Hobby shops and school technology clubs want a robotic arm building kit for people who like mechanisms more than screens. The buyer builds the arm at home and then steers it live with both hands to pick up small things from a desk. There is nothing to program. Builders should be able to follow how a hand movement becomes an arm movement.

The arm turns on its base, moves at shoulder and elbow, and grips. Each movement runs both ways. Two can run at once, each in its own direction. The gripper points down in normal use and can be set forward by hand. A movement held at its end, or a finger caught in the gripper, must do no damage. The arm is used indoors and stands loose on a table.

| Need | Target or limit |
|---|---|
| Volume | 50,000 kits a year |
| Supply | two IEC R20 (D) cells in series, each up to 34.2 × 61.5 mm; 3 V |
| Power in steady work | 2.1 W |
| Load in the gripper | 50 g |
| Reach from the base's turning axis, gripper down at the table | at least 240 mm |
| Base | endless turning, at least 30°/s |
| Shoulder and elbow speed | at least 8°/s |
| Width of object | up to 80 mm |
| Controls released or power off | arm stays where it is, with its load |
| Size parked, gripper down | at most 500 long, 180 wide, 260 high (mm) |
| Mass with cells | at most 880 g |
| Building | by hand with one small cross-head screwdriver; wired or jig-set groups may come ready built |

## Design

**What the arm must carry**

The hardest pose has the arm stretched out and the claw set forward. I allow 55 g for the claw, 60 g for the forearm and 55 g for the upper arm. With the 50 g load, the moment about the shoulder is 9.81 × (0.050 × 0.36 + 0.055 × 0.32 + 0.060 × 0.19 + 0.055 × 0.06) ≈ 0.5 N m. This is the upper limit for the shoulder's drive.

**1. One motor within 2.1 W**

A motor for each movement is the obvious layout. A 3 V can motor of the 260 size takes 0.7 A, which is already 2.1 W, so two running together would need 4.2 W. Motors in the arm would also need wires across a base that turns endlessly. I use one motor, fixed in the base, giving about 1.3 mN m at 8,000 rpm. It runs whenever the switch is on.

**2. Reversing each movement by itself**

Swapping the motor's polarity would reverse every movement at once. Instead, each movement has a rocking drum on a common cross shaft. A sun pinion turns one planet directly and another through a third planet, so the two run in opposite senses. Rocking the drum brings one of them into an output gear. In the middle, both stand at least 0.6 mm clear of it. A chassis tooth stops the drum at 14°.

Two sticks work the four drums. Fore and aft moves an outer drum, and sideways an inner one. A sprung cone centres each stick. A planet may tick over the output gear's tips before it finds a gap.

**3. Getting three drives through an endless turn**

A motor on the turret would need sliding contacts for 2.5 A at stall. I put three ring gears on the turret's axis, toothed outside and inside. The deck gears drive them from outside, and upright shafts in the turret take the motion from inside. A fourth train turns the turret itself.

The cost is some cross-talk. If a ring is held in gear during slewing, each degree of slew adds 54/16/24 = 0.14° at shoulder or crank. At 35°/s that is 4.9°/s, with or against the movement.

**4. Holding the arm when everything is out of mesh**

A released stick leaves its train free, so the lock must sit beyond the rings. Spur gears there would let the arm fall. Each upright shaft carries a single-start worm of 4 mm pitch radius. Its lead angle is atan(3.14 / 25.1) = 7°, which locks while friction stays above about 0.12. The base has no worm, so a spring of about 8 N drags on its output gear.

| Movement | Reduction | Speed | Available |
|---|---|---|---|
| Base | 1370:1 | 35°/s | 0.36 N m |
| Shoulder | 4760:1 | 10.1°/s | 0.70 N m |
| Elbow, at its crank | 5220:1 | 9.2°/s | 0.75 N m |
| Grip, at the rack pinion | 2300:1 | 20.9°/s | 0.24 N m |

The torques are estimates after friction. At the shoulder about a ninth of the motor's power arrives: 1.3 mN m × 4760 / 9 ≈ 0.69 N m.

**5. Lifting the forearm without loading the arm**

A worm drive at the elbow would put its mass on the upper arm. I keep it in the turret, where it turns a 50 mm crank. A 133 mm link joins the crank to the forearm's 43.5 mm tail. Two parallelograms keep the claw's attitude and pass its tilting moment to the turret. Claw and load therefore weigh on the forearm only at the wrist, with 9.81 × (0.105 × 0.144 + 0.060 × 0.072) ≈ 0.19 N m about the elbow. The worst pose has the elbow at its outer limit and the forearm about 10° above level. There the link has a lever of about 19 mm on the tail and 47 mm on the crank, so the crank needs 0.19 × 47 / 19 ≈ 0.47 N m of its 0.75.

With the claw forward and the forearm folded steeply down, crank and link come near one line and the elbow slows. Less than about 49° off that line, it could fall short of 8°/s. A block on the crank therefore stops the link at 52°, which costs some of this fold.

The links are 135 and 144 mm.

**6. Keeping the grip steady while the arm moves**

Shafts carry the grip drive along both links, between crown wheels at shoulder, elbow and wrist. The pinions have 9 teeth on 27 and 11 on 33. Both ratios are 3:1, so the shafts roll round the crowns and the claw keeps its opening.

A 16-tooth pinion moves the stem's rack with 0.24 / 0.008 = 30 N. The stem closes four fingers that clip on without pins. Setting the claw forward rolls the rack round its held pinion and opens the claw by 8 × π/2 = 12.6 mm of stem. The user therefore shuts it first.

**7. Surviving a held stick**

Separate limit stops would not protect a caught finger. A sprung ratchet on the cross shaft slips at about 16 mN m and limits the force of all four movements. The motor then takes about 0.9 A. The resettable fuse holds 1.1 A and trips at 2.2 A, below the 2.5 A stall.

**8. Standing on the table**

The cells lie across the tail, 214 mm behind the turning axis. About the drum's front edge they give 0.28 × 9.81 × 0.257 = 0.71 N m, against about 0.43 N m from the stretched, loaded arm. Rubber feet 73 mm to each side widen its stand.

All leads stay in the base. A keyed plug separates the battery tube from the motor.

**Making, at 50,000 a year**

- Shells, links and claw: ABS, injection moulded, with walls mostly near 1.8 mm and 0.6° of draft. Windows where the mould halves close lean 4°.
- Gears, drums and worms: acetal or nylon, injection moulded. Three sets of teeth belong to ABS pieces: the shoulder's outer gear on the far leg, the crank's gear and the stem's rack.
- Hexagon shafts: sawn from drawn 2.5 mm steel bar. They drive pressed gears without keys and turn in round holes.
- Cross shaft: cut from wire and knurled. Springs are coiled, and contacts are stamped from brass.
- Bought: motor, switch, fuse, plug and socket, cells, pins, inserts, feet, washers, captive door screws, 2.3 mm tapping screws, and the claw's M3 bolt and thumb nut.

**Building order**

1. Press the deck pins into the chassis, one of them through its gear. Add the other deck gears, stick springs, plungers and levers.
2. Lay in the output and lay axles, then the cross shaft with its clutch and drums, the reduction gears and the motor.
3. Fit the selector bars and the deck cover, with six screws from below.
4. Screw on the wired battery tube and plug it in. Add the pod cover with its sticks, then the cells and doors.
5. Build the turret, turn it over and thread on rings, spacers and pinions. Lower it into the drum and screw its retainer on from below.
6. Thread the arm onto its elbow and wrist pins, pin it to the turret, and join the rear and levelling links.

For service, each battery door comes off whole with two captive screws. The motor lies under the pod cover.

**Check against the brief**

| Target | Verdict |
|---|---|
| 50,000 a year | Processes suit it; not costed |
| Two R20 cells, 3 V | Met: rails 34.4 mm across |
| 2.1 W | Met for one movement at the motor's rating: 3 V × 0.7 A; not shown for two under load |
| 50 g load | To be tested; by calculation the shoulder needs at most 0.5 of 0.70 N m, and the crank about 0.47 of 0.75 N m |
| Reach 240 mm | Met: 16 + 102 + 139 + 13.5 ≈ 270 mm, claw down, tips just above the table |
| Base endless, 30°/s | Met: 35°/s |
| Shoulder and elbow 8°/s | With the base still, shoulder met: 10.1°/s. Elbow about 9°/s or more with the claw down, but 9.2 × 50 × sin 52° / 43.5 ≈ 8.3°/s where the crank's block stops the link: not shown, because the motor's 8,000 rpm is only approximate; to be measured, and the block moved if it falls short. Missed while the base turns against them: 10.1 − 4.9 = 5.2°/s at the shoulder, 4.3°/s at the crank. Both trains need faster gearing, unless the buyer agrees to less than 8°/s then |
| Object 80 mm | Met: about 93 mm between open pads |
| Two movements, own directions | Met by the layout; under load, to be tested, since they share one motor and clutch. The upper limits add up to 0.5 / 0.70 + 0.47 / 0.75 = 1.34 of the motor's rated torque, and the clutch slips at 1.25, so the true sum in each pose must be worked out |
| Stays put | To be tested: the worms and the base's dry drag both rely on friction; if they creep, the worms need a smaller lead angle and the drag a stiffer spring |
| No damage at an end or on a finger | To be tested: clutch setting, and the crank's block when the clutch slips against it. The block's stress, and the pinch from 0.30 / 0.008 ≈ 38 N at the stem, are still to be worked out |
| Claw forward by hand | Met: 90°, clamped by a thumb nut |
| 500 × 180 × 260 mm | Met: about 431 × 163 × 232 mm |
| 880 g | Missed: about 1,010 g estimated |
| Home building | To be tested: force to press the pins by hand, with easier seats where it is too high; cross shaft and soldered parts come ready built |
| Movement easy to follow | To be tested with builders: the selector bars show at the deck's open sides and the drums behind it, but the drums' rims hide most of the planets and may need windows |

The mass is the price of putting four reversers and their trains in the base. Before release, either the buyer must accept about 1,010 g, or thinner walls in nearly every moulding must take 130 g out of the 730 g that are not cells, though a lighter base stands less firmly sideways. Whether the thinner shells and links still hold their gears in mesh under load must then be tested. The model doesn't yet have the thinner walls. Shoulder and elbow also share room with each other and the table. The shoulder comes right down only with the forearm raised and the claw forward. Sideways stability at full reach is still to be tested. About the line from drum to foot the cells give only 0.28 × 9.81 × 0.089 ≈ 0.24 N m against 0.43 N m, so the base's own share must be worked out first.

design.py (build123d, millimetres) builds the pieces and their assembly, and ends with product, the parts list, where each made piece names the folder of its shop programs. Part 1 of 4:

FILE: design.py
"""Joystick robotic arm kit: one motor, four planetary reversers worked by two sticks, and a four-finger claw."""

from collections import defaultdict
from functools import cache
from math import acos, atan2, cos, degrees, dist, hypot, pi, radians, sin, sqrt, tan

from build123d import *


CUT = Mode.SUBTRACT
O = (0, 0)

# ---- Moulding and fits
draft, steep_draft = 0.6, 2  # the steeper one beside a straight seat
shut_off = 4  # the lean of an edge at which the mould's halves close on each other
wall = 1.8
corner_r, root_r = 0.8, 0.5  # inside corners between walls, and at the root of a rib
pilot_d, screw_clear_d, screw_head_d = 1.8, 2.6, 4.8  # for 2.3 tapping screws
pilot_depth = 7.6
boss_d = 5
hex_af, hex_fit, hex_run_d = 2.5, 2.44, 3  # hexagon shafts: across flats, pressed socket, running hole
pin_d, pin_fit, pin_run_d = 3, 2.96, 3.12  # ISO 2338 pins
axle_d, axle_fit, axle_run_d = 2, 1.98, 2.12  # a light press: these pins are shut in at both ends
pin_seat_d = 2.5  # the deck cover only backs the pins' tips, with room for the scatter of two long mouldings
spigot_d, eye_d = 5, 5.2  # moulded pivots
gate_room = 0.6  # between a gate's scar and what moves past it
barb = 0.4  # how far a snap catches
land, gear_seat = 2.9, 6.9  # lengths of pressed seats: in ABS, and in a gear
lead_in, relief_d, hub_d = 0.3, 3.4, 5.4  # at the mouth of a seat; the bore beyond it; a gear's long hub
cradle_flare = 30  # a cradle opens by this angle above its axle's middle

# ---- Gears: 20 degree stub teeth
pressure_angle, addendum, dedendum = 20, 0.9, 1.2
fine, coarse = 0.8, 1  # modules: motor and selector; deck, turret and arm
backlash, ring_backlash, worm_backlash = 0.22, 0.44, 0.24  # taken off each tooth
planet_backlash, arm_backlash, rack_backlash = 0.26, 0.06, 0.1  # the teeth that carry the arm and the claw are left nearly full
pinion_z, wheel_z, crown_spur_z, thumb_z, idler_z = 10, 24, 16, 24, 12
motor_pinion_z, cross_gear_z = 12, 26
idler_shift, idler_centres = 0.5, 18.5  # the worm wheels' profile is shifted outward, for a thick root
riser_z = {"grip": 10, "elbow": 16, "shoulder": 16}
turret_z, ring_inner_z, sector_z = 76, 54, 24
ring_z = {"grip": 72, "elbow": 68, "shoulder": 62}
small_pinion_z, large_pinion_z, rack_pinion_z, crown_step = 9, 11, 16, 3
small_crown_z, large_crown_z = crown_step * small_pinion_z, crown_step * large_pinion_z
spur_w, step_w, flat_gear_w, idler_w, idler_len, pinion_w = 3.2, 7.5, 3.7, 6, 16, 8
worm_r, worm_len, worm_collar = 4, 11, 1

# ---- Chassis and covers
drum_r, drum_bore_r, drum_h = 43.5, 41.5, 45
drum_floor, journal_r = (10.7, 12.7), 24.6
drum_gap = 101  # the drum is open to the deck over this angle to each side
deck_under, deck_floor, deck_ceiling, deck_top = 13, 14.7, 37.2, 39
deck_edge = [(1, 46), (16.5, 56), (34, 67), (41, 68), (83, 72), (87, 69)]
skirt_low, skirt_high = 23.3, 27.5
spine_w, spine_seam, spine_top = 15, 31.5, 49
spine_joint_x, spine_end_x = 116.5, 188
deck_screws = [(52, 38), (52, -38), (90.5, 10), (90.5, -10)]
wing_screws = [(84.4, 56.8), (84.4, -56.8)]  # they tie floor and cover together beside the outer crown wheels
deck_boss_d, collar_bore, collar_h, collar_slide = 4.4, 4.6, 2, 0.3
loop_at, loop_half, loop_proud, loop_knee, loop_sill = (37.5, 67.5), 3.4, 1.6, 30, 25  # the deck cover's loops
lug_under = 22.4  # the lug over the yellow gear
tail_screws, tail_tongue_z = [(177.5, 8), (177.5, -8)], (36, 38)
spine_hole, spine_hole_d = (129.5, 41), 2
pod_x, pod_y, pod_r = 156, 51.5, 30
pod_under, pod_floor, pod_top = 1.5, 3.3, 39
pod_lug, post_foot, pod_web, pod_rim = (19.5, 21), 9, 26, 4.4
foot_y = 73
ball_r, ball_z, ball_flat = 8.5, 32, 5.5
collar_flange = pod_top - ball_z
stick_foot, stick_len, grip_z, grip_len, grip_d = 11.4, 72, 41.8, 41, 14.4
stick_swing = 9.5  # degrees to each side, which rocks a drum up to its stop
plunger_d, plunger_z, plunger_ceiling, well_top = 14.9, 7.6, 12.8, 16.4
plunger_travel, collar_screw_r, socket_waist = 4.2, 12.5, ball_z - 1.8
rock_peg_r, rock_peg_d = 7.5, 3
stick_slot, plate_slot, fork_slot = pin_d + 0.2, rock_peg_d + 0.1, rock_peg_d + 0.3  # close, so that a centred stick holds its drums in neutral
guide_x = (127.5, 177)
lever_z, plate_z, guide_top = (17, 19.2), (20.3, 22.3), 22.5
plunger_top = lever_z[0] - gate_room
fork_y, bar_y, plate_travel = 26, (63.2, 69.5), 2.3
lever_arm_w, lever_brace_w, lever_brace_x = 4, 3, 146  # the brace keeps the inner drum in mesh under load

# ---- Motor and selector inside the drums
cross_x, cross_z, cross_len = 100, 28.5, 104
step_centres, cross_centres = fine * (pinion_z + wheel_z) / 2, fine * (pinion_z + cross_gear_z) / 2
reduction_x = (cross_x + cross_centres, cross_x + cross_centres + step_centres)
motor_x, motor_d, motor_len = reduction_x[1] + 15.8, 23.8, 26.9  # 260 size can
motor_saddles = (motor_x + 6, motor_x + 20)
terminal_w, terminal_len, terminal_top, tag_y, tag_r = 8, 4.5, 14, 2.2, 9.5  # the motor's terminal block, and its solder tags
motor_crown_face = 1.6
motor_crown_y = fine * (motor_pinion_z / 2 + dedendum) + motor_crown_face
selector_y, selector_r = 38.5, 14.4  # each side's two drums stand back to back here
output_z, output_reach = 26.5, 15.7
output_x = cross_x - sqrt(output_reach**2 - (cross_z - output_z) ** 2)
lay_x = output_x - step_centres
output_way = degrees(atan2(output_z - cross_z, output_x - cross_x)) % 360
planet_r, outer_planet_r = fine * pinion_z, 9.9
planet_swing = (75.2, 72.6)  # each driving planet stands this far from the output gear with the stick in the middle
drum_stop, stop_w, stop_top = 14, 2.8, 16.4  # a tooth of the chassis ends the drum's rock here, short of the planets' bottoming
bearing_half = 1  # the wall that carries the cross shaft between two drums
planet_s, planet_w, planet_peg_d = bearing_half + 1.9, 3.6, 2.4
carrier_back, carrier_face, drum_face = bearing_half + 0.15, planet_s - 0.2, planet_s + planet_w + 0.2
drum_back, drum_step = drum_face + 1.6, drum_face + 3.6
drum_mouth, drum_screw_r, drum_screw_angle = (129, 232), 8.5, 25
output_s = planet_s + 0.2
cross_gear_s, dog_len, dog_flange, dog_depth, dog_ramp, clutch_room, stop_collar_w = 3.8, 8.2, 4.1, 0.6, 30, 6.8, 2.8
sleeve_d, spline_r, spline_w, hub_flange = 5.4, 4.2, 1.4, 1.4
dog_bore = sleeve_d + 0.25
drag_s, drag_seat, washer_t = planet_s, 17.8, 0.3
lay_s = output_s + spur_w + 0.5
crown_s = lay_s + spur_w + 0.5 + fine * wheel_z / 2 + 1.2
gear_z, shaft_z, deck_crown_back = 15.4, 12.1, flat_gear_w + 0.2
yellow_z, yellow_h, hub_top, step_hub_top, deck_pin_len = 13.5, 8.4, 25, 26.4, 24
sun_phase, output_phase = 12, 0

# ---- Turret
yaw = 2
ring_pitch, ring_teeth_h, ring_h = 7.3, 5.4, 7
ring_level = {name: 15 + k * ring_pitch for k, name in enumerate(("shoulder", "elbow", "grip"))}
stack_top = ring_level["grip"] + ring_pitch
spacer_under, foot_flange, ring_waist = ring_teeth_h - 0.1, drum_floor[0] - 0.15, drum_h + 1.6
turret_r, turret_top, plate_top = 45, 59.5, 64.3
plate_screws = [(-33.3, 24.2), (-33.3, -24.2), (27, 15), (27, -15)]
tie_screw, tie_seat, tie_z = (-4.3, 4), stack_top + 2.2, stack_top + 4.2  # it ties the plate to the ring's floor, between the gears
web_t, web_back = 1.4, 3  # the webs that brace the worm wheels' stands, and their place behind a wheel's face
shoulder_at, crank_at = (-16, 70), (17, 68)
riser_way = {"shoulder": 96, "elbow": 27, "grip": -81}  # where the upright worm shafts stand in their rings
worm_centres, worm_half = worm_r + coarse * (idler_z / 2 + idler_shift), worm_len / 2 + worm_collar
idler_y, idler_pin_len, bridge_w = {"shoulder": 8.5, "elbow": -4, "grip": -25.6}, 24, 2.2  # each worm wheel's near face
pin_entry, worm_spring_room = {"shoulder": -1, "elbow": 1, "grip": 1}, 5  # the side from which each wheel's pin goes in
thrust_collar_r = 2.4
short_shaft_len, slew_shaft_len, riser_len = 25, 32.5, 50

# ---- Arm. Its pieces lie with X along the link, and Z across the arm toward the near side
upper_len, fore_len, tail_len, crank_len, rear_link_len = 135, 144, 43.5, 50, 133
upper_angle, fore_angle = 79.2, 15.2
level_offset, top_offset = (38, 6.5), (-3, 24)
upper_half, upper_seam = 8, 11.2
upper_screws = [(27, 4.2), (51, -4.2), (90, 4.2), (102, -4.2)]
leg_screws, dowel_holes = [(41, 0), (62, 0)], [(0, 6), (0, -6)]
far_leg_z = (-24.5, -18)
upper_bearings, coupling_span = (21, 53, 79, 111), (55.5, 76.5)
beam_half, beam_in, beam_out, eye_r = 8, 17.8, 26, 8.8
carrier_half, carrier_seams, carrier_span = 6.5, (8, -11), (-100, -19.3)
beam_screws, far_screws, fork_screws = [(-92, 0), (-34, 0)], [(-46, -3.6), (-26, -3.6)], [(-96, -3.6), (-81.5, -3.6)]
near_plugs, far_plugs = (-80, -53), (-88, -38.5)
sleeve_span, collar_span = (-78, -57), (-109.5, -103.5)
far_back, top_link_step = -19.3, -20
link_face = -23  # the levelling links bear on the bracket, the turret and the wrist lever here
crank_back, crank_face, bush_len, bush_head = -3, 4, 4.2, 1.2
link_stop = 52  # the rear link stops this many degrees off the crank's line, to keep the elbow's speed
rear_link_back, tail_spigot, level_spigot = crank_face + 0.2, 21.2, link_face - 3.3
bracket_back, fork_face, lever_face = link_face - 4.4, -20.6, link_face - 0.2
shoulder_gear_back, shoulder_crown_back, elbow_crown_waist, wrist_crown_back = -13, 19.3, -0.5, -20.5
small_pinion_at = coarse * small_crown_z / 2 - 2.5
large_pinion_at = coarse * large_crown_z / 2 - 2.5
upper_shaft_len, fore_shaft_len = (n - small_pinion_at - large_pinion_at for n in (upper_len, fore_len))

# ---- Wrist and claw
claw_x, shell_r, shell_bottom, frame_half = -13.5, 14.7, -26, 2.2
stem_w, stem_t, stem_end, stem_eye, stem_cap_flange = 12, 8.5, -68, -0.5, -74.6
rack_top, rack_span = 4.1, (-1.8, 3.4)
rack_pinion_span, frame_lug = (-rack_span[1] - 0.2, -rack_span[0] + 0.2), rack_span[0] - 0.4
# With the claw set forward, the stem's neck runs back beside the forearm's pinion and the carrier's nose
stem_neck, stem_shoulder, stem_travel = 3.5, -23.5, 22  # the neck's far side, its foot, and the room for it to rise
nose_low, nose_top, nose_ramp = -4.6, 2, (-114, -112)
ear_y, ear_screw, brow_screw, spider_screw_y = 25.3, (21.5, -22), (11.3, -1), 10.5
guide_z, guide_r, guide_tongue = (-25.5, -29.5), 32.2, (-24.5, -20.5)
clamp_r, clamp_angle, clamp_d, clamp_len, clamp_washer_t, claw_swing = 13, 150, 3, 12, 0.5, 90
finger_angles = (45, 135, 225, 315)
link_top, knuckle, finger_pivot = (23, -30.5), (36, -56.5), (26, -71)  # radius and height
finger_w, fork_gap, fork_w = 5.4, 5.8, 10
bar_d, clip_bore, clip_mouth, clip_d, pivot_mouth = 3, 3.2, 2.65, 6.2, 285  # the claw's clip-on pivots; each mouth faces away from its load
knee_flats, knee_swing = 2.5, 40  # the knee's bar leaves its hook only with the link unclipped and swung out this far
finger_link_len = dist(link_top, knuckle)
pad_at, pad_tongue = (26, -30), (10, 2, 2.5)
finger_rim, pad_barb_x, pad_slot = 1.5, -1.5, 7

# ---- Battery tube, for two IEC R20 cells
tube_x, tube_z, tube_r, tube_bore_r, tube_half = 214, 21.3, 20, 18.4, 65.5
cell_d, cell_len, cell_stop, rail_r = 33.2, 61.5, 58.1, 17.2
sleeve_len, end_plate_t, cap_len, ear_r, ear_w = 14, 1.8, 10, 23, 6.4
cell_top, sleeve_start, sleeve_bore = tube_half + end_plate_t, tube_half - sleeve_len, 2 * tube_r + 0.4
screw_ears, peg_ears = (45, 225), (135, 315)
sleeve_catch, insert_d, insert_len, door_ear_t = 7, 3, 8, 1.9
door_screw_d, door_screw_len, door_neck_d, door_neck_len = 2, 5, 1.4, 2.3
socket_x, socket_z, socket_size, socket_h, pole_pitch = 183.6, 25, (5.8, 7.4), 7, 2.5
tail_top_x, tail_foot_x = 229, 240
tube_screws, tail_cap_screws = [(192.2, 10), (192.2, -10)], [(236.5, 8), (236.5, -8)]
tail_cap_gate = (tail_foot_x - 0.8, 0)
switch_x, switch_travel = 220, 3
contact_t, contact_d, contact_arm, contact_eye = 0.3, 14.6, 3.6, (4.6, 2.2)


# ---- Plane figures
def polar(r, angle, at=O):
    return at[0] + r * cos(radians(angle)), at[1] + r * sin(radians(angle))


def bearing(a, b):
    return degrees(atan2(b[1] - a[1], b[0] - a[0]))


def meet(a, ra, b, rb, hand):
    """The point ra from a and rb from b, left (1) or right (-1) of the line from a to b."""
    d = dist(a, b)
    return polar(ra, bearing(a, b) + hand * degrees(acos((ra**2 + d**2 - rb**2) / (2 * ra * d))), a)


def figure(edges):
    face = Face(Wire(edges))
    return Sketch([face if face.normal_at().Z > 0 else -face])


def disc(d, at=O):
    return figure([Edge.make_circle(d / 2, Plane((*at, 0)))])


def outline(points, r=0):
    shape = figure(Wire.make_polygon(points).edges())
    return Sketch([shape.face().fillet_2d(r, shape.vertices())]) if r else shape


def both_sides(points):
    return [*points, *((x, -y) for x, y in reversed(points))]


def rect(xs, ys, r=0):
    return outline([(xs[0], ys[0]), (xs[1], ys[0]), (xs[1], ys[1]), (xs[0], ys[1])], r)


def mirrored(at):
    return [at, (-at[0], at[1])]


def about(middle, half):
    return middle - half, middle + half


def strap(a, b, w):
    way = bearing(a, b)
    end = lambda p, turn: [polar(w / 2, way + turn + k, p) for k in (-90, 0, 90)]
    front, back = end(b, 0), end(a, 180)
    return figure([Edge.make_three_point_arc(*front), Edge.make_line(front[2], back[0]), Edge.make_three_point_arc(*back), Edge.make_line(back[2], front[0])])


def fan(r0, r1, a0, a1, at=O):
    arcs = [[polar(r, a, at) for a in (a0, (a0 + a1) / 2, a1)] for r in (r0, r1)]
    return figure([*(Edge.make_three_point_arc(*arc) for arc in arcs), *(Edge.make_line(arcs[0][k], arcs[1][k]) for k in (0, 2))])


def involute(angle):
    return tan(angle) - angle


def teeth(z, m, inside=False, play=backlash, shift=0, stout=False):
    """An involute gear with a tooth on +X; inside: the room in a ring gear, which has a gap on +X; stout: the teeth widen to the root."""
    r, slant = m * z / 2, radians(pressure_angle)
    base = r * cos(slant)
    tip, root = (r + dedendum * m, r - 0.7 * m) if inside else (r + (addendum + shift) * m, r - (dedendum - shift) * m)
    thick = pi * m / 2 + 2 * shift * m * tan(slant) + (play if inside else -play)
    flank = lambda q: degrees(thick / (2 * r) + involute(slant) - involute(acos(min(base / q, 1))))
    half = lambda q: flank(q) * (base / q + 0.08 if stout and q < base else 1)
    start, edges = base if base > root + 0.15 else root, []
    for k in range(z):
        at = lambda q, s, k=k: polar(q, 360 * k / z + s * half(q))
        for s in (-1, 1):
            edges.append(Edge.make_three_point_arc(at(start, s), at((start + tip) / 2, s), at(tip, s)))
            if start > root:
                edges.append(Edge.make_line(at(root, s), at(start, s)))
        edges += [Edge.make_line(at(tip, -1), at(tip, 1)), Edge.make_line(at(root, 1), at(root, -1, k + 1))]
    return figure(edges)


# ---- Features, for use inside BuildPart. The pull of every mould is along Z
def several(shapes):
    return Sketch([face for shape in shapes for face in shape.faces()])


def flat(shape, z0, z1, mode=Mode.ADD):
    """A low step or a row of gear teeth, without draft."""
    extrude([face.moved(Pos(0, 0, z0)) for face in shape.faces()], abs(z1 - z0), dir=(0, 0, 1 if z1 > z0 else -1), mode=mode)


def drafted(shape, z0, z1, slope=draft):
    neutral = Plane((0, 0, z0), z_dir=(0, 0, 1 if z1 > z0 else -1))
    blocks = [Solid.extrude(face.moved(Pos(0, 0, z0)), (0, 0, z1 - z0)) for face in shape.faces()]
    return [block.draft([f for f in block.faces() if abs(f.normal_at().Z) < 0.5], neutral, slope) for block in blocks]


def prism(shape, z0, z1, mode=Mode.ADD, slope=draft):
    """True to size at z0, and drafted toward z1."""
    add(drafted(shape, z0, z1, slope), mode=mode)


def pocket(shape, mouth, floor, slope=draft):
    prism(shape, mouth, floor, CUT, slope)


def rounded(block, mouth, r=corner_r):
    """The block with every edge rounded but those of its mouth."""
    block = block.solid()
    beside = defaultdict(list)
    for face in block.faces():
        for edge in face.edges():
            beside[edge].append(face.normal_at(edge.position_at(0.5)))
    return block.fillet(r, [e for e, normals in beside.items() if abs(e.center().Z - mouth) > 0.01 and normals[0].get_angle(normals[-1]) > 60])


def hollow(shape, mouth, floor, slope=draft, r=corner_r):
    """A pocket with rounded inside corners."""
    add([rounded(block, mouth, r) for block in drafted(shape, mouth, floor, slope)], mode=CUT)


def window(xs, half, mouth, floor):
    """A gap right across a link, with leaning ends; xs holds at its floor."""
    return drafted(rect(xs, about(0, half)), floor, mouth, -shut_off)[0]


def rooted(shape, z0, z1, r=corner_r):
    """Drafted walls or ribs, with a fillet where they stand on the level z0."""
    ground = Solid.extrude(Pos(0, 0, z0) * Face.make_rect(600, 600), (0, 0, z0 - z1))
    stands = [(ground + block).solid() for block in drafted(shape, z0, z1)]
    return [stand.fillet(r, stand.faces().filter_by(lambda f: f.inner_wires() and f.area > 1e5)[0].inner_wires()[0].edges()) - ground for stand in stands]


def rims(part, z, *radii):
    """The round edges at level z that have one of these radii."""
    return [e for e in part.edges().filter_by(GeomType.CIRCLE) if abs(e.center().Z - z) < 0.01 and any(abs(e.radius - r) < 0.4 for r in radii)]


def taper(length):
    return 2 * abs(length) * tan(radians(draft))


def pegs(places, d, root, tip, mode=Mode.ADD):
    """Drafted round pegs or bosses, d across at the tip."""
    add([Solid.make_cone((d + taper(tip - root)) / 2, d / 2, abs(tip - root), Plane((*p, root), z_dir=(0, 0, 1 if tip > root else -1))) for p in places],
        mode=mode)


def bores(places, d, mouth, floor):
    """Drafted holes, d across at the floor."""
    pegs(places, d, mouth, floor, CUT)


def holes(places, d, z0, z1):
    add([Solid.make_cylinder(d / 2, abs(z1 - z0), Plane((*p, min(z0, z1)))) for p in places], mode=CUT)


def funnels(places, d, mouth, way, size=lead_in):
    """A 45 degree lead-in at the mouth of holes that are d across."""
    add([Solid.make_cone(d / 2 + size, d / 2 - 0.1, size + 0.1, Plane((*p, mouth), z_dir=(0, 0, way))) for p in places], mode=CUT)


def pilots(places, mouth, way, depth=pilot_depth):
    bores(places, pilot_d - taper(depth) / 2, mouth, mouth + way * depth)


def rod(d, a, b):
    return Solid.make_cylinder(d / 2, dist(a, b), Plane(a, z_dir=Vector(b) - Vector(a)))


def across(shape, y0, y1):
    """A figure in X and Z, carried from y0 to y1."""
    return Solid.extrude((Pos(0, y0, 0) * Plane.XZ.location * shape).face(), (0, y1 - y0, 0))


def along(shape, x0, x1):
    """A figure in Y and Z, carried from x0 to x1."""
    return Solid.extrude((Pos(x0, 0, 0) * Plane.YZ.location * shape).face(), (x1 - x0, 0, 0))


def turned(points, mode=Mode.ADD):
    """A profile of (radius, z), turned about Z."""
    revolve((Plane.XZ.location * outline(points)).face(), Axis.Z, mode=mode)


def hexagon(flats):
    return outline([polar(flats / sqrt(3), a) for a in range(0, 360, 60)])


def hex_socket(z0, z1, length=gear_seat, one_way=False):
    """A pressed hexagon seat from z0 with a lead-in at each end (one_way: only toward z1), and a relief for what is left of the way to z1."""
    way = 1 if z1 > z0 else -1
    seat, mouth = z1 if abs(z1 - z0) <= length + 1.2 else z0 + way * length, hex_fit + lead_in + 0.1
    levels = [(hex_fit, z0)] if one_way else [(mouth, z0), (hex_fit, z0 + way * 2 * lead_in)]
    levels += [(hex_fit, seat - way * 2 * lead_in), (mouth, seat)]
    add(Solid.make_loft([(Pos(0, 0, z) * hexagon(flats)).wire() for flats, z in levels], ruled=True), mode=CUT)
    if seat != z1:
        bores([O], relief_d, z1, seat)


def knurl_socket(z0, z1):
    """A round seat for a knurled shaft."""
    holes([O], pin_fit, z0, z1)
    funnels([O], pin_fit, z0, 1, lead_in - 0.1)
    funnels([O], pin_fit, z1, -1, lead_in - 0.1)


def crown_teeth(z, mate, m, root, way, reach=1.1):
    """Face teeth that stand on the level root, with one on +X. Their pressure angle grows outward, as the mating pinion's does."""
    r, slant, sections = m * z / 2, radians(pressure_angle), []
    for x in (r - 0.4 * m, r + reach * m):
        rolling, angle = m * mate * x / (2 * r), acos(cos(slant) * r / x)
        half = pi * x / z - rolling * (pi / (2 * mate) + involute(slant) - involute(angle)) - backlash / 2
        flank = [(half - (h - m * (mate / 2 + dedendum) + rolling) * tan(angle), root + way * h) for h in (-0.2, 2 * m)]
        sections.append(Wire.make_polygon([(x, s * y, h) for s in (1, -1) for y, h in flank[::s]]))
    tooth = Solid.make_loft(sections, ruled=True)
    add([tooth.rotate(Axis.Z, 360 * k / z) for k in range(z)])


def cradle_slot(x, z, d, way=1, height=4, flare=cradle_flare):
    """A half-round seat for a shaft along Y, flared to lead it in."""
    wide = d / 2 + height * tan(radians(flare))
    seat = Edge.make_three_point_arc((x - d / 2, z), (x, z - way * d / 2), (x + d / 2, z))
    return figure([seat, *Wire.make_polygon([(x + d / 2, z), (x + wide, z + way * height), (x - wide, z + way * height), (x - d / 2, z)], close=False).edges()])


def cradles(rows, floor):
    """Blocks with seats for shafts along Y. A row: x, the block's two y, z, d, and the two y at which the seat ends."""
    blocks, slots = [], []
    for x, ys, z, d, ends in rows:
        way = 1 if z > floor else -1
        blocks += drafted(rect(about(x, d / 2 + 1.7), ys), floor, z + way * d / 2)
        slots.append(across(cradle_slot(x, z, d, way, d), max(ends[0] - 0.1, ys[0] - 0.1), min(ends[1] + 0.1, ys[1] + 0.1)))
    add(blocks)
    add(slots, mode=CUT)


def half_bearings(xs, width, floor, seam):
    """Cross ribs from a channel's floor to its seam, each with half of a shaft's hole."""
    for x in xs:
        prism(rect(about(x, 1), about(0, width)), floor, seam)
        add(rod(hex_run_d, (x - 2.2, 0, seam), (x + 2.2, 0, seam)), mode=CUT)


# ---- Where the deck's gears stand. Each train runs from its crown wheel to a gear in the drum
channels = {"shoulder": (-1, 1), "base": (-1, -1), "grip": (1, -1), "elbow": (1, 1)}  # side, and outer (1) or inner (-1) drum
crown_at = {name: (lay_x, side * (selector_y + out * crown_s)) for name, (side, out) in channels.items()}
last_at = {"shoulder": polar((ring_z["shoulder"] + thumb_z) / 2, -74), "base": polar((turret_z + 12) / 2, 0),
    "grip": polar((ring_z["grip"] + thumb_z) / 2, 32), "elbow": polar((ring_z["elbow"] + thumb_z) / 2, 59)}
yellow_at = polar(thumb_z, -34, last_at["shoulder"])
far_idler_at = polar((crown_spur_z + 20) / 2, 199, crown_at["elbow"])
trains = {
    "shoulder": [(meet(crown_at["shoulder"], 18, yellow_at, 22, -1), 20), (yellow_at, thumb_z), (last_at["shoulder"], thumb_z)],
    "base": [(meet(crown_at["base"], 18, last_at["base"], 20, 1), 20), (last_at["base"], 20)],
    "grip": [(meet(crown_at["grip"], 16, last_at["grip"], 16, 1), 16), (last_at["grip"], 16)],
    "elbow": [(far_idler_at, 20), (meet(far_idler_at, 18, last_at["elbow"], 20, -1), 16), (last_at["elbow"], thumb_z)],
}
upper_gear_z = {"base": 12, "grip": thumb_z, "elbow": thumb_z}
upper_level = {name: ring_level.get(name, stack_top + 1) + 0.8 for name in upper_gear_z}
# Two gears on a hexagon shaft lift a train to its ring; every other deck gear turns on a pin of its own, on a thrust boss
deck_shafts = [last_at[name] for name in upper_gear_z]
deck_pins = [at for train in trains.values() for at, _ in train if at not in (*deck_shafts, yellow_at)] + list(crown_at.values())
pod_lugs = {(side, out): [(pod_x + k * pod_lug[0], side * (pod_y + out * pod_lug[1])) for k in (-1, 1)] for side in (-1, 1) for out in (-1, 1)}
outer_lugs, inner_lugs = pod_lugs[-1, 1] + pod_lugs[1, 1], pod_lugs[-1, -1] + pod_lugs[1, -1]
pods = [(pod_x, -pod_y), (pod_x, pod_y)]
output_pin_len, lay_pin_len = 28, 35
output_axles = {-1: (-14, lay_pin_len - 14), 1: about(0, output_pin_len / 2)}  # the near one reaches on through the drag spring
output_cradles = {-1: [(-15.3, -10.8), about(0, drag_s)], 1: [(-15.3, -10.8), about(0, drag_s), (10.8, 15.3)]}
output_keepers = {-1: (-12.6, drag_seat + 1.8), 1: (-12.6, 12.6)}
lay_cradles, lay_caps = [(-6.6, -3.6), (3.6, 6.6)], [(-19.4, -14.5), (14.5, 19.4)]
reduction_pins = [(-9.7, 2.3), (-6, 10)]
reduction_cradles = [((-11.2, -7.7), (0.2, 3.6)), ((-7.4, -3.4), (7.6, 11.4))]
planet_at = {"A": polar(planet_r, output_way - planet_swing[0]), "C": polar(outer_planet_r, output_way + planet_swing[1])}
planet_at["B"] = meet(O, planet_r, planet_at["C"], planet_r, 1)
drum_screw = polar(drum_screw_r, drum_screw_angle)
stack_screws = [polar(8, 60), polar(14, 180), polar(14.5, -56)]
riser_at = {name: polar(coarse * (ring_inner_z - riser_z[name]) / 2, a) for name, a in riser_way.items()}
idler_at = {name: (x, gear[1] - sqrt(idler_centres**2 - (x - gear[0]) ** 2)) for name, at in riser_at.items()
    for x, gear in [(at[0] - worm_centres, crank_at if name == "elbow" else shoulder_at)]}
level_foot = (shoulder_at[0] + level_offset[0], shoulder_at[1] + level_offset[1])


# ---- Base
def selector_cradles(x, spans, pin_len):
    return [(x, (y + y0, y + y1), output_z, axle_run_d, about(y, pin_len / 2)) for y in about(0, selector_y) for y0, y1 in spans]


def deck_wall(side, x0, x1):
    """A stretch of the wall round the deck's edge."""
    band = outline([(x, side * y) for x, y in [(-8, 42.9), (-8, 44.9), *deck_edge[:5], (83, 70), (41, 66), (34.6, 65.1), (17.5, 54.3), (1.6, 44.1)]])
    return band & rect((x0, x1), about(0, 80))


def under_lug():
    """The room under the lug over the yellow gear."""
    return drafted(outline([(14, -51), (14, -70), (41, -70), (41, -60), (30, -60)]), deck_under - 0.1, lug_under, shut_off)[0]


def beside_web(side):
    """The room outside the web, down to the underside of a pod."""
    return drafted(rect(about(pod_x, pod_r + 6), sorted((side * (pod_web + 0.1), side * (pod_y + pod_r + 6)))), deck_under, pod_under, shut_off)[0]


@cache
def make_chassis():
    with BuildPart() as part:
        # Drum, with its window, and open toward the deck
        prism(disc(2 * drum_r), deck_under, 0)
        prism(disc(2 * drum_r), deck_under, drum_h)
        floor = outline([(0, 40), *deck_edge, (87, spine_w), (137, spine_w), (137, pod_web), (178, pod_web), (178, spine_w), (spine_end_x, spine_w),
            (spine_end_x, -spine_w), (178, -spine_w), (178, -pod_web), (137, -pod_web), (137, -spine_w), (87, -spine_w), (87, -69), (83, -72), (39, -67.8),
            (39, -55), (14, -38)])
        pocket(fan(38, 48, -drum_gap, drum_gap), drum_h, deck_floor)
        flat(floor - disc(thumb_z + 3.2, yellow_at) - disc(2 * drum_r - 2), deck_under, deck_floor)
        hollow(disc(2 * drum_bore_r), drum_h, drum_floor[1])
        hollow(disc(2 * drum_bore_r), 0, drum_floor[0])
        holes([O], 2 * journal_r + 0.3, *drum_floor)
        add(along(outline([(-14, 14.5), (14, 14.5), (21, 52), (-21, 52)], 4), -50, -30), mode=CUT)
        # Side walls, and the lug over the yellow gear
        prism(deck_wall(1, -8, 18), deck_floor, skirt_low)
        flat(deck_wall(1, -8, 16.5), deck_under, deck_floor)
        prism(deck_wall(1, 16.4, 43), deck_floor, skirt_high)
        prism(deck_wall(-1, 16.6, 44), deck_floor, skirt_high)
        add(under_lug(), mode=CUT)
        over_floor = Solid.extrude((Pos(0, 0, deck_floor) * floor).face(), (0, 0, spine_top))
        for side in (-1, 1):
            add(rooted(rect((87.2, spine_end_x - 0.2), about(side * (spine_w - wall / 2 - 0.01), wall / 2)), deck_floor, spine_seam)[0] & over_floor)
        # A ribbed wall between each two drums carries the cross shaft, and their stop tooth
        for y in about(0, selector_y):
            prism(rect((lay_x - 6, output_x + 3), about(y, bearing_half)), deck_under, 22)
            prism(rect((output_x + 2.6, cross_x + 4.2), about(y, bearing_half)), deck_under, cross_z + pin_run_d / 2)
            prism(rect(about(cross_x, stop_w / 2), about(y, carrier_face)), deck_under, stop_top)
        add(across(cradle_slot(cross_x, cross_z, pin_run_d), -selector_y - 2, selector_y + 2), mode=CUT)
        # Thrust bosses and seats of the upright pins and shafts
        pegs(deck_pins + deck_shafts, 6, deck_under, 10.8)
        prism(strap(yellow_at, polar(18, 70, yellow_at), 4), deck_under, 10.8)
        pegs([yellow_at], 10, deck_under, 9.4)
        pegs([last_at["shoulder"]], 6.4, deck_under, 3)
        flat(several(disc(6, at) for at in deck_pins + deck_shafts), deck_under, gear_z)
        flat(disc(6, yellow_at), deck_under, yellow_z)
        for pins, seat in ((deck_pins, gear_z), ([yellow_at], yellow_z)):
            holes(pins, axle_fit, seat - land, seat)
            funnels(pins, axle_fit, seat, -1)
        holes(deck_shafts, hex_run_d, shaft_z - 0.1, gear_z)
        funnels(deck_shafts, hex_run_d, gear_z, -1)
        # Collars that find the deck cover's bosses. The two in the spine place it; those in the wings are slots that point to them
        flat(several(disc(7, at) - disc(collar_bore, at) for at in deck_screws[2:]), deck_floor, deck_floor + collar_h)
        for at in deck_screws[:2]:
            ends = [polar(s * collar_slide, bearing((deck_screws[2][0], 0), at), at) for s in (-1, 1)]
            flat(strap(*ends, 7) - strap(*ends, collar_bore), deck_floor, deck_floor + collar_h)
            pocket(strap(*ends, collar_bore + 1), deck_floor + collar_h, deck_floor + collar_h - 0.6, 45)
        funnels(deck_screws[2:], collar_bore, deck_floor + collar_h, -1, 0.5)
        flat(several(disc(2 * boss_d, at) for at in wing_screws), deck_under, deck_floor)
        holes(deck_screws + wing_screws, screw_clear_d, deck_under, deck_floor)
        # Cradles of the level axles. The drag spring's has a ramp, which squeezes the spring as its axle goes down
        axles = selector_cradles(lay_x, lay_cradles, lay_pin_len)
        for s, spans in output_cradles.items():
            axles += [(output_x, [s * selector_y + y for y in span], output_z, axle_run_d, [s * selector_y + y for y in output_axles[s]]) for span in spans]
        cradles(axles + [(x, ys, cross_z, axle_run_d, ends) for x, ends, pair in zip(reduction_x, reduction_pins, reduction_cradles) for ys in pair],
            deck_floor)
        seat = drag_seat - selector_y
        prism(rect((output_x - 2.35, output_x + 2.6), (seat, seat + 4.6)), deck_floor, output_z + 3.6)
        add(along(outline([(seat, output_z + 1), (seat + 2.1, output_z + 4), (seat, output_z + 4)]), output_x - 5, output_x + 5), mode=CUT)
        add(across(cradle_slot(output_x, output_z, axle_run_d, flare=3), seat - 0.1, output_axles[-1][1] - selector_y + 0.1), mode=CUT)
        # The motor's saddles, the tail's bosses, and the holder of the motor's socket
        saddles = [(motor_x - 1.1, 6.3), *((x, motor_d) for x in motor_saddles), (motor_x + motor_len + 1.1, 10.2)]
        add([rib for x, d in saddles for rib in rooted(rect(about(x, 1), about(0, spine_w - 1)), deck_floor, cross_z - d / 4, root_r)])
        add([rod(d, (x - 1.05, 0, cross_z), (x + 1.05, 0, cross_z)) for x, d in saddles], mode=CUT)
        pegs(tail_screws, boss_d, deck_floor, tail_tongue_z[0])
        pilots(tail_screws, tail_tongue_z[0], -1, 11)
        pilots(tail_screws, deck_under, 1)
        seat = lambda room: rect(about(socket_x, socket_size[0] / 2 + room), about(0, socket_size[1] / 2 + room))
        prism(seat(1.3), deck_floor, socket_z + land)
        flat(seat(-0.03), socket_z, socket_z + land, CUT)
        pocket(seat(-0.6), socket_z, deck_floor)
        pocket(rect((socket_x - 5, socket_x), about(0, 2.2)), socket_z + land, deck_floor)
        # Pods: dishes that hang from the web, each with a plunger well and two guide posts
        flat(several(disc(2 * pod_r, pod) for pod in pods), pod_under, pod_rim)
        for side, pod in zip((-1, 1), pods):
            add(Solid.make_cone(pod_r, pod_r + 0.1, deck_under - pod_rim, Plane((*pod, pod_rim))) - beside_web(side))
        hollow(several(disc(2 * pod_r - 4.4 + taper(deck_floor - pod_floor), pod) for pod in pods), deck_floor, pod_floor)
        add(rooted(several(disc(plunger_d + 3.2 + taper(well_top - pod_floor), pod) for pod in pods), pod_floor, well_top))
        bores(pods, plunger_d + 0.15, well_top, pod_floor)
        prism(several(disc(9.8, pod) - disc(7.4, pod) for pod in pods), pod_floor, 5)
        for x, top in zip(guide_x, (lever_z[0] - 0.1, plate_z[0] - 0.1)):
            posts = [(x, y) for _, y in pods]
            pegs(posts, 7, pod_under, top)
            pegs(posts, spigot_d - 0.1, top, guide_top)
        posts = [(x, y) for x in guide_x for _, y in pods]
        bores(posts, 3.4, pod_under, 13)
        pilots(posts, guide_top, -1)
        pegs(outer_lugs, 6.6, pod_under, post_foot)
        bores(outer_lugs, 3.4, post_foot - land, pod_floor)
        holes(outer_lugs, 3.6, post_foot - land, post_foot)
        pegs(inner_lugs, boss_d, pod_under, spine_seam)
        pilots(inner_lugs, spine_seam, -1, 18)
    return part.part


def spine_roof(x0, x1, z0, inset=0):
    """The spine from z0 up, with leaning sides, rounded shoulders and drafted ends."""
    w, top = spine_w - inset, spine_top - inset
    section = outline([(-w - 0.6, z0 - 8), (w + 0.6, z0 - 8), (w - 1, top), (1 - w, top)], 3 - inset)
    return along(section, x0 - 1, x1 + 1) & drafted(rect((x0, x1), about(0, 20)), z0, spine_top + 1)[0]


def loop_place(side):
    """X runs along the deck's edge, and Y across it."""
    return Pos(loop_at[0], side * loop_at[1]) * Rot(0, 0, side * bearing(*deck_edge[2:4]))


def loop_window(side):
    section = [(0.03, deck_ceiling), (0.1, skirt_high), (0.3, loop_sill), (3, loop_sill), (4, deck_ceiling)]
    leaning = drafted(rect(about(0, loop_half - 0.9), about(0, 6)), deck_ceiling, loop_sill, shut_off)[0]
    return loop_place(side) * (along(outline([(side * y, z) for y, z in section]), -4, 4) & leaning)


def slew_gear_room():
    return drafted(rect((38, 52), about(0, 8.7)), deck_ceiling, 42.6, shut_off)[0]


@cache
def make_deck_cover():
    panel_lines = [[(24, 33.5), (37, 43.3), (52, 40), (66, 42), (78, 35)], [(22, 40), (39.6, 53), (56, 50), (83, 46.3)],
        [(49, 20.3), (55.6, 25.4), (69.5, 23.5), (78, 35)]]
    with BuildPart() as part:
        wings = outline(both_sides([(-8, 30), (-8, 44.9), *deck_edge, (87, spine_w + 0.1), (spine_joint_x, spine_w + 0.1)]))
        wings -= disc(2 * drum_bore_r) + fan(30, 50, drum_gap - 0.4, 360.4 - drum_gap)
        flat(wings, deck_ceiling, deck_top)
        chamfer([e for e in part.edges().group_by(Axis.Z)[-1] if abs(e.center().Y) > 45 and 1 < e.center().X < 83], 0.9)
        for side in (-1, 1):
            prism(deck_wall(side, -7.8, 16.4) - disc(2 * drum_r - 0.4), deck_ceiling, skirt_low)
            prism(deck_wall(side, 16, 42), deck_ceiling, skirt_high)
            # Loop that laps over the chassis' wall
            wedge = outline([(side * y, z) for y, z in ((0.3, 23.6), (loop_proud, 23.6), (loop_proud, loop_knee), (0, deck_ceiling), (-0.5, deck_ceiling),
                (-0.5, skirt_high), (0.3, skirt_high))])
            add(loop_place(side) * (along(wedge, -4, 4) & drafted(rect(about(0, loop_half), about(0, 2)), deck_ceiling, 23)[0]))
            add(loop_window(side), mode=CUT)
            prism(rect((88, spine_joint_x - 0.1), about(side * (spine_w - 0.9), 0.9)), deck_ceiling, spine_seam)
            flat(rect(about(cross_x, 2), about(side * (spine_w - 0.9), 0.8)), spine_seam, cross_z + pin_run_d / 2)
        # Collar that carries the turret, and the spine
        over_wings = Solid.extrude((Pos(0, 0, deck_top) * wings).face(), (0, 0, spine_top))
        add(rooted(fan(drum_bore_r + 0.05, drum_r - 0.2, 0.6 - drum_gap, drum_gap - 0.6), deck_top, drum_h, root_r)[0] & over_wings)
        add(rooted(fan(turret_r + 0.8, turret_r + 2.8, -73, 73), deck_top, 55, root_r))
        add(spine_roof(44, spine_joint_x, deck_top - 0.4) - drafted(disc(2 * turret_r + 3), 60, 30)[0])
        prism(fan(drum_bore_r + 0.4, turret_r + 2, -15, 15), deck_top, drum_h)
        add(spine_roof(49.6, spine_joint_x + 2, deck_ceiling, wall), mode=CUT)
        add(slew_gear_room(), mode=CUT)
        # Upper seats of the upright pins and shafts, each with a funnel; keepers of the level axles; screw bosses
        flat(disc(5.7, last_at["shoulder"]), deck_ceiling, deck_top)
        for pins, seat, mouth in ((deck_pins, gear_z, hub_top + 0.3), ([yellow_at], yellow_z, yellow_z + yellow_h + 0.3)):
            pegs(pins, 5, deck_ceiling, mouth)
            bores(pins, pin_seat_d, mouth, seat - land + deck_pin_len + 0.3)
            funnels(pins, pin_seat_d, mouth, 1, 0.7)
        for name, mouth in (("grip", upper_level["grip"] + flat_gear_w + 0.3), ("elbow", 2 * upper_level["elbow"] - gear_z + 0.3)):
            pegs([last_at[name]], 6.4, deck_ceiling, mouth)
            bores([last_at[name]], hex_run_d, mouth, shaft_z + short_shaft_len + 0.3)
            funnels([last_at[name]], hex_run_d, mouth, 1, 0.9)
        holes([last_at["base"]], hex_run_d, 42.6, drum_h)
        funnels([last_at["base"]], hex_run_d, 42.6, 1, 0.5)
        pegs([(output_x, s * selector_y + y) for s, ys in output_keepers.items() for y in ys], 2, deck_ceiling, output_z + axle_run_d / 2)
        cradles(selector_cradles(lay_x, lay_caps, lay_pin_len), deck_ceiling)
        roof = spine_top - 1
        pegs([(reduction_x[0], y) for y in (-8.9, 1.5)], 2.2, roof, cross_z + axle_run_d / 2)
        pegs(deck_screws[:2] + wing_screws, deck_boss_d, deck_ceiling, deck_floor)
        pegs(deck_screws[2:], deck_boss_d, roof, deck_floor)
        pilots(deck_screws + wing_screws, deck_floor, 1, 16)
        # Panel lines, and two dimples in each wing
        lines = Sketch() + [strap(a, b, 0.7) for line in panel_lines for a,
            b in zip(line, line[1:])] + (rect((68, 73), (45, 51)) - rect((68.7, 72.3), (45.7, 50.3))) - disc(2 * turret_r + 7)
        lines += [disc(2, at) for at in ((16, 48), (37, 62.5))]
        flat(several([lines, lines.mirror(Plane.XZ)]), deck_top - 0.3, deck_top, CUT)
    return part.part


def spine_holes():
    """The small hole in each side of the spine, which a side core forms."""
    x, z = spine_hole
    return [rod(spine_hole_d, (x, side * 12, z), (x, side * 15, z)) for side in (-1, 1)]


@cache
def make_pod_cover():
    web_top, mouth_d = 36, 21
    lugs = outer_lugs + inner_lugs
    with BuildPart() as part:
        add(spine_roof(spine_joint_x + 0.2, spine_end_x, spine_seam))
        prism(rect((137, 178), about(0, 34)), spine_seam, web_top)
        for pod in pods:
            with Locations((*pod, 0)):
                add(Solid.revolve((Plane.XZ.location * outline([(0, spine_seam), (pod_r, spine_seam), (pod_r - 0.1, 37.5), (pod_r - 2.5, 38.5),
                    (pod_r - 3, pod_top), (0, pod_top)])).face(), 360, Axis.Z))
        flat(several(disc(49.6, pod) - disc(48.4, pod) for pod in pods), pod_top - 0.3, pod_top, CUT)
        hollow(rect((138.8, 176.2), about(0, 32)), spine_seam, web_top - wall)
        hollow(several(disc(2 * pod_r - 4, pod) for pod in pods), spine_seam, pod_top - 2)
        pegs(lugs, 7.2, spine_seam, 40)
        add(spine_roof(spine_joint_x - 2, spine_end_x + 2, spine_seam, wall), mode=CUT)
        bores(lugs, screw_head_d, 40, spine_seam + 2)
        holes(lugs, screw_clear_d, spine_seam, spine_seam + 2)
        # Ball sockets, each with a gate that ends the stick's travel
        gate_z = (23.2, 25.4)
        gate = lambda z: about(0, (ball_z - z) * tan(radians(stick_swing)) + pin_d / 2 / cos(radians(stick_swing)))
        collar_screws = [(x, y) for _, y in pods for x in about(pod_x, collar_screw_r)]
        add(rooted(several(disc(mouth_d + 3.4 + taper(pod_top - 2 - socket_waist), pod) for pod in pods), pod_top - 2, socket_waist))
        pegs(collar_screws, 7.6, pod_top - 2, socket_waist)
        pegs(pods, 2 * ball_r + 3, socket_waist, gate_z[0])
        pocket(several(disc(mouth_d, pod) + strap(*((x, pod[1]) for x in about(pod_x, collar_screw_r)), 4.9) for pod in pods), pod_top, socket_waist + 2,
            steep_draft)
        bores(pods, mouth_d - 1, socket_waist + 2, ball_z)
        holes(collar_screws, screw_clear_d, socket_waist, socket_waist + 2)
        for x, y in pods:
            add(Solid.make_sphere(ball_r + 0.12, Plane((x, y, ball_z)), -54, 0), mode=CUT)
            add(Solid.make_loft([(Pos(x, y, z) * rect(gate(z), gate(z))).wire() for z in gate_z], ruled=True), mode=CUT)
        roof = spine_top - 1
        pegs(tail_screws, 7.4, roof, tail_tongue_z[1])
        bores(tail_screws, screw_head_d, spine_top, tail_tongue_z[1] + 2)
        holes(tail_screws, screw_clear_d, tail_tongue_z[1], tail_tongue_z[1] + 2)
        add(spine_holes(), mode=CUT)
        pegs([(reduction_x[1], y) for y in (-4.8, 9)], 2.2, roof, cross_z + axle_run_d / 2)
        # Two cheeks take the motor's torque from its terminal block
        for side in (-1, 1):
            cheek = [(0, roof), (0.1, 41.2), (0.8, 40), (1.5, 40), (1.6, roof)]
            add(along(outline([(side * (terminal_w / 2 + 0.05 + y), z) for y, z in cheek]), motor_x + motor_len - 7, motor_x + motor_len + 1)
                & drafted(rect((motor_saddles[1], motor_x + motor_len), about(0, 8)), roof, 39)[0])
        for x in motor_saddles:
            prism(rect(about(x, 0.8), about(0, 8)), roof, 38)
            add(rod(motor_d, (x - 1, 0, cross_z), (x + 1, 0, cross_z)), mode=CUT)
    return part.part


@cache
def make_pod_post():
    height = spine_seam - post_foot
    with BuildPart() as part:
        pegs([O], 4.3, 0, height)
        flat(disc(3.66), 0, 0.2 - land)
        pilots([O], height, -1, 18)
    return part.part


@cache
def make_ball_half():
    with BuildPart() as part:
        Sphere(ball_r, 0, degrees(acos(sqrt(1 - (ball_flat / ball_r) ** 2))), align=(Align.CENTER, Align.CENTER, Align.MIN))
        turned([(3, 0), (ball_r - 1.7, 0), (5.6, ball_flat - 1.7), (3.1, ball_flat - 1.7)], CUT)
        holes([O], pin_fit, ball_flat - land, ball_flat)
        bores([O], pin_run_d, 0, ball_flat - land)
    return part.part


@cache
def make_stick_collar():
    """The upper half of the ball's socket, screwed from under the pod cover."""
    posts, foot = mirrored((collar_screw_r, 0)), socket_waist + 2 - ball_z
    with BuildPart() as part:
        turned([(7.1, 5.1), (8.05, 3.3), (10.1, 3.3), (10.3, collar_flange), (15.2, collar_flange), (15.15, 8), (14.7, 8.3), (7.9, 8.3)])
        prism(several(disc(4.4, at) + rect(sorted((at[0], 0.76 * at[0])), about(0, 1.9)) for at in posts), collar_flange, 3.3)
        pegs(posts, 4.2, 3.3, foot)
        pilots(posts, foot, 1, 6)
        Sphere(ball_r + 0.12, mode=CUT)
    return part.part


@cache
def make_stick_grip():
    with BuildPart() as part:
        prism(disc(grip_d - 0.8), grip_len, 0)
        for a in range(0, 360, 30):
            prism(fan(grip_d / 2 - 1.2, grip_d / 2 + 0.1, a - 10, a + 10), grip_len, 12)
        holes([O], grip_d - 3.6, grip_len - land, grip_len)
        pocket(disc(grip_d - 3.8), grip_len - land, 9, steep_draft)
        holes([O], pin_fit, 9 - land, 9)
        pocket(disc(3.5), 0, 9 - land, steep_draft)
        pocket(disc(10.2) - disc(5.8), 0, 7, steep_draft)
    return part.part


@cache
def make_stick_cap():
    """Pressed on the shaft's knurl, it steadies the top of the grip."""
    plug_r, shaft_top = (grip_d - 3.8) / 2, stick_foot + stick_len - grip_z - grip_len
    with BuildPart() as part:
        turned([(0, -2.4), (2.7, -2.4), (2.8, 0), (plug_r - 1.1, 0), (plug_r - 1, -2.4), (plug_r - 0.1, -2.4), (plug_r, 0), (7.5, 0), (7.4, 2.6),
            (6.6, 3.6), (5.4, 3.6), (5, 1.8), (0, 1.8)])
        holes([O], pin_fit, -2.4, shaft_top + 0.05)
        for a in range(0, 360, 45):
            pocket(fan(6.95, 8, a + 18, a + 27), 3.6, 0)
    return part.part


@cache
def make_plunger():
    """Its 45 degree cone lifts the stick's foot back to the middle, within the length of its guide."""
    r, tip = plunger_d / 2, stick_foot - 0.4 * pin_d
    under = tip - 2.4
    with BuildPart() as part:
        turned([(r - 1.25, plunger_z), (r, plunger_z), (r + taper(plunger_top - plunger_z) / 2, plunger_top), (plunger_top - tip, plunger_top), (0, tip),
            (0, under + 1), (1, under + 1), (plunger_ceiling - under, plunger_ceiling), (r - 1.31, plunger_ceiling)])
    return part.part

@cache
def make_selector_plate():
    half, travel = (plate_z[1] - plate_z[0]) / 2, plate_travel - 0.15
    with BuildPart() as part:
        flat(outline([(94, 53), (94, bar_y[1]), (106, bar_y[1]), (106, 62.5), (111, 62.5), (116, 68), (131, 68), (150, 64), (166, 61), (184, 56), (184, 47),
            (166, 42), (146, 42), (120.5, 46), (116, 53)], 0.8), -half, half)
        flat(rect(about(cross_x, plate_slot / 2), (52, 62.3)), -half, half, CUT)
        # The stick's slot is waisted, to let it lean without play
        for face in (-half, half):
            pocket(strap((pod_x, pod_y - 3), (pod_x, pod_y + 3), stick_slot), 0, face, -stick_swing - 1)
        flat(strap((119, 62), (130, 62), 5), -half, half, CUT)
        # A sprung barb keeps the ribbed bar on the tongue
        catch = bar_y[0] + land + 0.15
        flat(several(rect((x, x + 0.8), (58, bar_y[1] + 1)) for x in (104, 106)), -half, half, CUT)
        flat(outline([(105.5, catch), (106 + barb, catch), (106 + barb, catch + 0.4), (105.5, catch + 2.6)]), -half, half)
        for x in guide_x:
            flat(strap((x - travel, pod_y), (x + travel, pod_y), eye_d), -half, half, CUT)
    return part.part


@cache
def make_near_selector_bar():
    side = [(51, 24), (92, 24), (92, 18.4), (108, 18.4), (108, 30), (104, 35.5), (97, 35.5), (92, 33.2), (51, 33.2)]
    with BuildPart() as part:
        prism(outline(side, 1.5), bar_y[0], bar_y[1])
        for z in (26.75, 30.45):
            pocket(rect((49, 110), about(z, 0.95)), bar_y[1], bar_y[0] + wall)
        flat(rect((94.03, 105.97), (plate_z[0] + 0.03, plate_z[1] - 0.03)), bar_y[0], bar_y[0] + land, CUT)
        pocket(rect((93.8, 106.2 + barb), (plate_z[0] - 0.2, plate_z[1] + 0.2)), bar_y[1], bar_y[0] + land)
    return part.part


@cache
def make_far_selector_bar():
    return mirror(make_near_selector_bar(), Plane.XY)


@cache
def make_far_selector_lever():
    """Turns the stick's sideways lean into a push on the inner drum's peg."""
    pivot, bend = (guide_x[0], pod_y), (116, fork_y - 3)
    with BuildPart() as part:
        arm = strap(pivot, bend, lever_arm_w) + strap((lever_brace_x, pod_y), bend, lever_brace_w)
        fork = strap(bend, (cross_x, bend[1]), 5.4) + rect(about(cross_x, 4.4), (bend[1] - 2.7, fork_y + 1.4), 1.3)
        frame = (strap(pivot, (pod_x + 3, pod_y), 8.6) + arm + fork).face()
        flat(frame.fillet_2d(corner_r, frame.inner_wires()[0].vertices()), *lever_z)
        flat(disc(8, pivot), lever_z[1], plate_z[0] - 0.1)
        prongs = [(x, fork_y) for x in about(cross_x, fork_slot / 2 + 1.3)]
        flat(several(disc(2.6, at) for at in prongs), lever_z[1], 21.5)
        add([Solid.make_cone(1.3, 0.7, 0.7, Plane((*at, 21.5))) for at in prongs])
        bores([pivot], spigot_d + 0.08, lever_z[0], plate_z[0] - 0.1)
        pocket(strap((pod_x - 3.2, pod_y), (pod_x + 3.2, pod_y), stick_slot), lever_z[1], lever_z[0], -stick_swing - 1)
    return part.part


@cache
def make_near_selector_lever():
    return mirror(make_far_selector_lever(), Plane.XZ)


# ---- Planetary reversers and gears
def drum_wall(r):
    return disc(2 * r) - fan(10.4, 20, *drum_mouth)


@cache
def make_planet_carrier():
    """The red half of a drum: its pegs carry the three planets, the pale half is screwed to its boss, and the notch in its rim spans the stop tooth."""
    face, notch = carrier_face, drum_stop + degrees(atan2((stop_w - taper(stop_top - deck_under)) / 2, cross_z - stop_top))
    with BuildPart() as part:
        flat(drum_wall(selector_r) - fan(cross_z - stop_top - 0.3, 20, *about(270, notch)), carrier_back, face)
        prism(fan(selector_r - 1.4, selector_r, notch - 88, drum_mouth[0]), face, drum_step - 0.2)
        for at in planet_at.values():
            pegs([at], planet_peg_d, face, drum_face)
            flat(disc(planet_peg_d - 0.2, at), drum_face, drum_back)
        pegs([drum_screw], 4.6, face, drum_face)
        pilots([drum_screw], drum_face, -1, drum_face - carrier_back)
        holes([O], pin_run_d, carrier_back, face)
    return part.part


@cache
def make_planet_carrier_left():
    return mirror(make_planet_carrier(), Plane.XY)


@cache
def make_selector_drum():
    face, back, step, end, hood = drum_face, drum_back, drum_step, 23, (-5, drum_mouth[0])
    with BuildPart() as part:
        prism(drum_wall(12.7), back, face, slope=steep_draft)
        flat(fan(11, 12.7, *hood), back, step)
        prism(fan(11, selector_r, *hood), step, step + 1.5, slope=steep_draft)
        prism(fan(selector_r - 1.7, selector_r - 0.1, hood[0] + 0.5, hood[1] - 0.5), step + 1.5, end, slope=steep_draft / 2)
        prism(fan(selector_r - 1, selector_r + 1.3, 89, 103), step, 16, slope=steep_draft)
        pegs([O], 6, back, 13.3)
        pegs([(0, -rock_peg_r)], rock_peg_d - 0.25, back, end - 0.5)
        bores([O], pin_run_d, 13.3, face)
        holes(planet_at.values(), planet_peg_d - 0.1, face, back)
        holes([drum_screw], screw_clear_d, face, back)
    return part.part


@cache
def make_selector_drum_left():
    return mirror(make_selector_drum(), Plane.XY)


@cache
def make_planet():
    with BuildPart() as part:
        flat(teeth(pinion_z, fine, play=planet_backlash), 0, planet_w)
        bores([O], planet_peg_d + 0.22, planet_w, 0)
    return part.part


def spur(z, m, width):
    """A spur gear's blank; large ones are dished."""
    flat(teeth(z, m), 0, width)
    if m * z > 15:
        pocket(disc(m * (z - 2 * dedendum) - 3.6) - disc(6.4), width, wall)


@cache
def make_keyed_gear(z, m, width, hub=0):
    """A spur gear for a hexagon shaft. A long hub is the shoulder for the next gear."""
    with BuildPart() as part:
        spur(z, m, width)
        if hub:
            pegs([O], hub_d, width, hub)
        hex_socket(0, hub or width)
    return part.part


def free_hub(root, top):
    """The long bearing of a gear that turns on an upright pin."""
    if top > root:
        pegs([O], hub_d - 0.6, root, top)
    holes([O], axle_run_d, 0, top)
    funnels([O], axle_run_d, top, -1)


@cache
def make_deck_idler(z):
    with BuildPart() as part:
        spur(z, coarse, flat_gear_w)
        free_hub(flat_gear_w, hub_top - gear_z)
    return part.part


@cache
def make_sun():
    with BuildPart() as part:
        spur(pinion_z, fine, planet_w)
        knurl_socket(0, planet_w)
    return part.part


def dogs(root, reach, depth):
    """Four ramped teeth that stand on the level root."""
    half = dog_depth / tan(radians(dog_ramp)) + 0.1
    ridge = across(outline([(-half, root), (half, root), (half - depth / tan(radians(dog_ramp)), root + depth),
        (depth / tan(radians(dog_ramp)) - half, root + depth)]), -5, 5)
    return (ridge + ridge.rotate(Axis.Z, 90)) & rod(2 * reach, (0, 0, root), (0, 0, root + 1))


@cache
def make_cross_gear():
    """Free on the clutch hub, which it drives through the dog."""
    with BuildPart() as part:
        flat(teeth(cross_gear_z, fine), 0, spur_w)
        pocket(disc(15.2) - disc(9), spur_w, wall)
        add(dogs(0, 4.1, dog_depth), mode=CUT)
        bores([O], sleeve_d + 0.2, spur_w, 0)
    return part.part


def splines(r, w):
    return rect(about(0, r), about(0, w / 2)) + rect(about(0, w / 2), about(0, r))


@cache
def make_clutch_hub():
    """Pressed on the cross shaft. Its flange seats the spring, the dog slides on its four splines, and its end places the collar."""
    dog, end = hub_flange + clutch_room, hub_flange + clutch_room + dog_len + spur_w
    with BuildPart() as part:
        flat(disc(11.8), 0, hub_flange)
        pegs([O], sleeve_d, hub_flange, end)
        prism(splines(spline_r, spline_w), hub_flange, dog + 2.1)
        knurl_socket(0, gear_seat)
        bores([O], pin_run_d, end, gear_seat - lead_in)
    return part.part


@cache
def make_clutch_dog():
    """Slides on the hub's splines, and ratchets at 16 mN m when an axis reaches its end or catches a finger."""
    with BuildPart() as part:
        prism(disc(11.6), 0, dog_flange)
        pegs([O], 7.7, dog_flange, dog_len)
        add(dogs(dog_len, 3.8, dog_depth - 0.05))
        bores([O], dog_bore, 0, dog_len + 1)
        flat(splines(spline_r + 0.1, spline_w + 0.1), 0, land, CUT)
    return part.part


@cache
def make_stop_collar():
    with BuildPart() as part:
        flat(disc(8), 0, stop_collar_w)
        knurl_socket(0, stop_collar_w)
    return part.part


def make_deck_gear_12():
    return make_keyed_gear(12, coarse, flat_gear_w, upper_level["base"] + flat_gear_w - step_hub_top)


def make_deck_gear_16():
    return make_keyed_gear(16, coarse, flat_gear_w, step_hub_top - gear_z)


def make_deck_gear_20():
    return make_keyed_gear(20, coarse, flat_gear_w, step_hub_top - gear_z)


def make_deck_gear_24():
    return make_keyed_gear(thumb_z, coarse, flat_gear_w, upper_level["elbow"] - gear_z)


def make_deck_idler_16():
    return make_deck_idler(16)


def make_deck_idler_20():
    return make_deck_idler(20)


def make_ring_pinion():
    return make_keyed_gear(riser_z["grip"], coarse, ring_teeth_h - 0.3)


def make_large_ring_pinion():
    return make_keyed_gear(riser_z["shoulder"], coarse, ring_teeth_h - 0.3)


def sector_teeth():
    return teeth(sector_z, coarse, play=arm_backlash, stout=True)


def idler_teeth():
    return teeth(idler_z, coarse, play=arm_backlash, shift=idler_shift, stout=True)


@cache
def make_turret_idler():
    """The grip's worm wheel."""
    with BuildPart() as part:
        flat(idler_teeth(), 0, idler_w)
        pegs([O], hub_d, idler_w, idler_len)
        bores([O], pin_run_d, idler_len, 0)
        funnels([O], pin_run_d + 0.3, idler_len, -1)
    return part.part


@cache
def make_long_idler():
    """The worm wheel of the shoulder or the elbow. Worm and driven gear work on the same teeth, so no shaft carries its torque."""
    half = idler_len / 2
    with BuildPart() as part:
        flat(idler_teeth(), -half, half)
        for s in (-1, 1):
            bores([O], pin_run_d - 0.06, s * half, 0)
            funnels([O], pin_run_d + 0.1, s * half, -s)
    return part.part


def make_small_arm_pinion():
    return make_keyed_gear(small_pinion_z, coarse, pinion_w)


def make_large_arm_pinion():
    return make_keyed_gear(large_pinion_z, coarse, pinion_w)
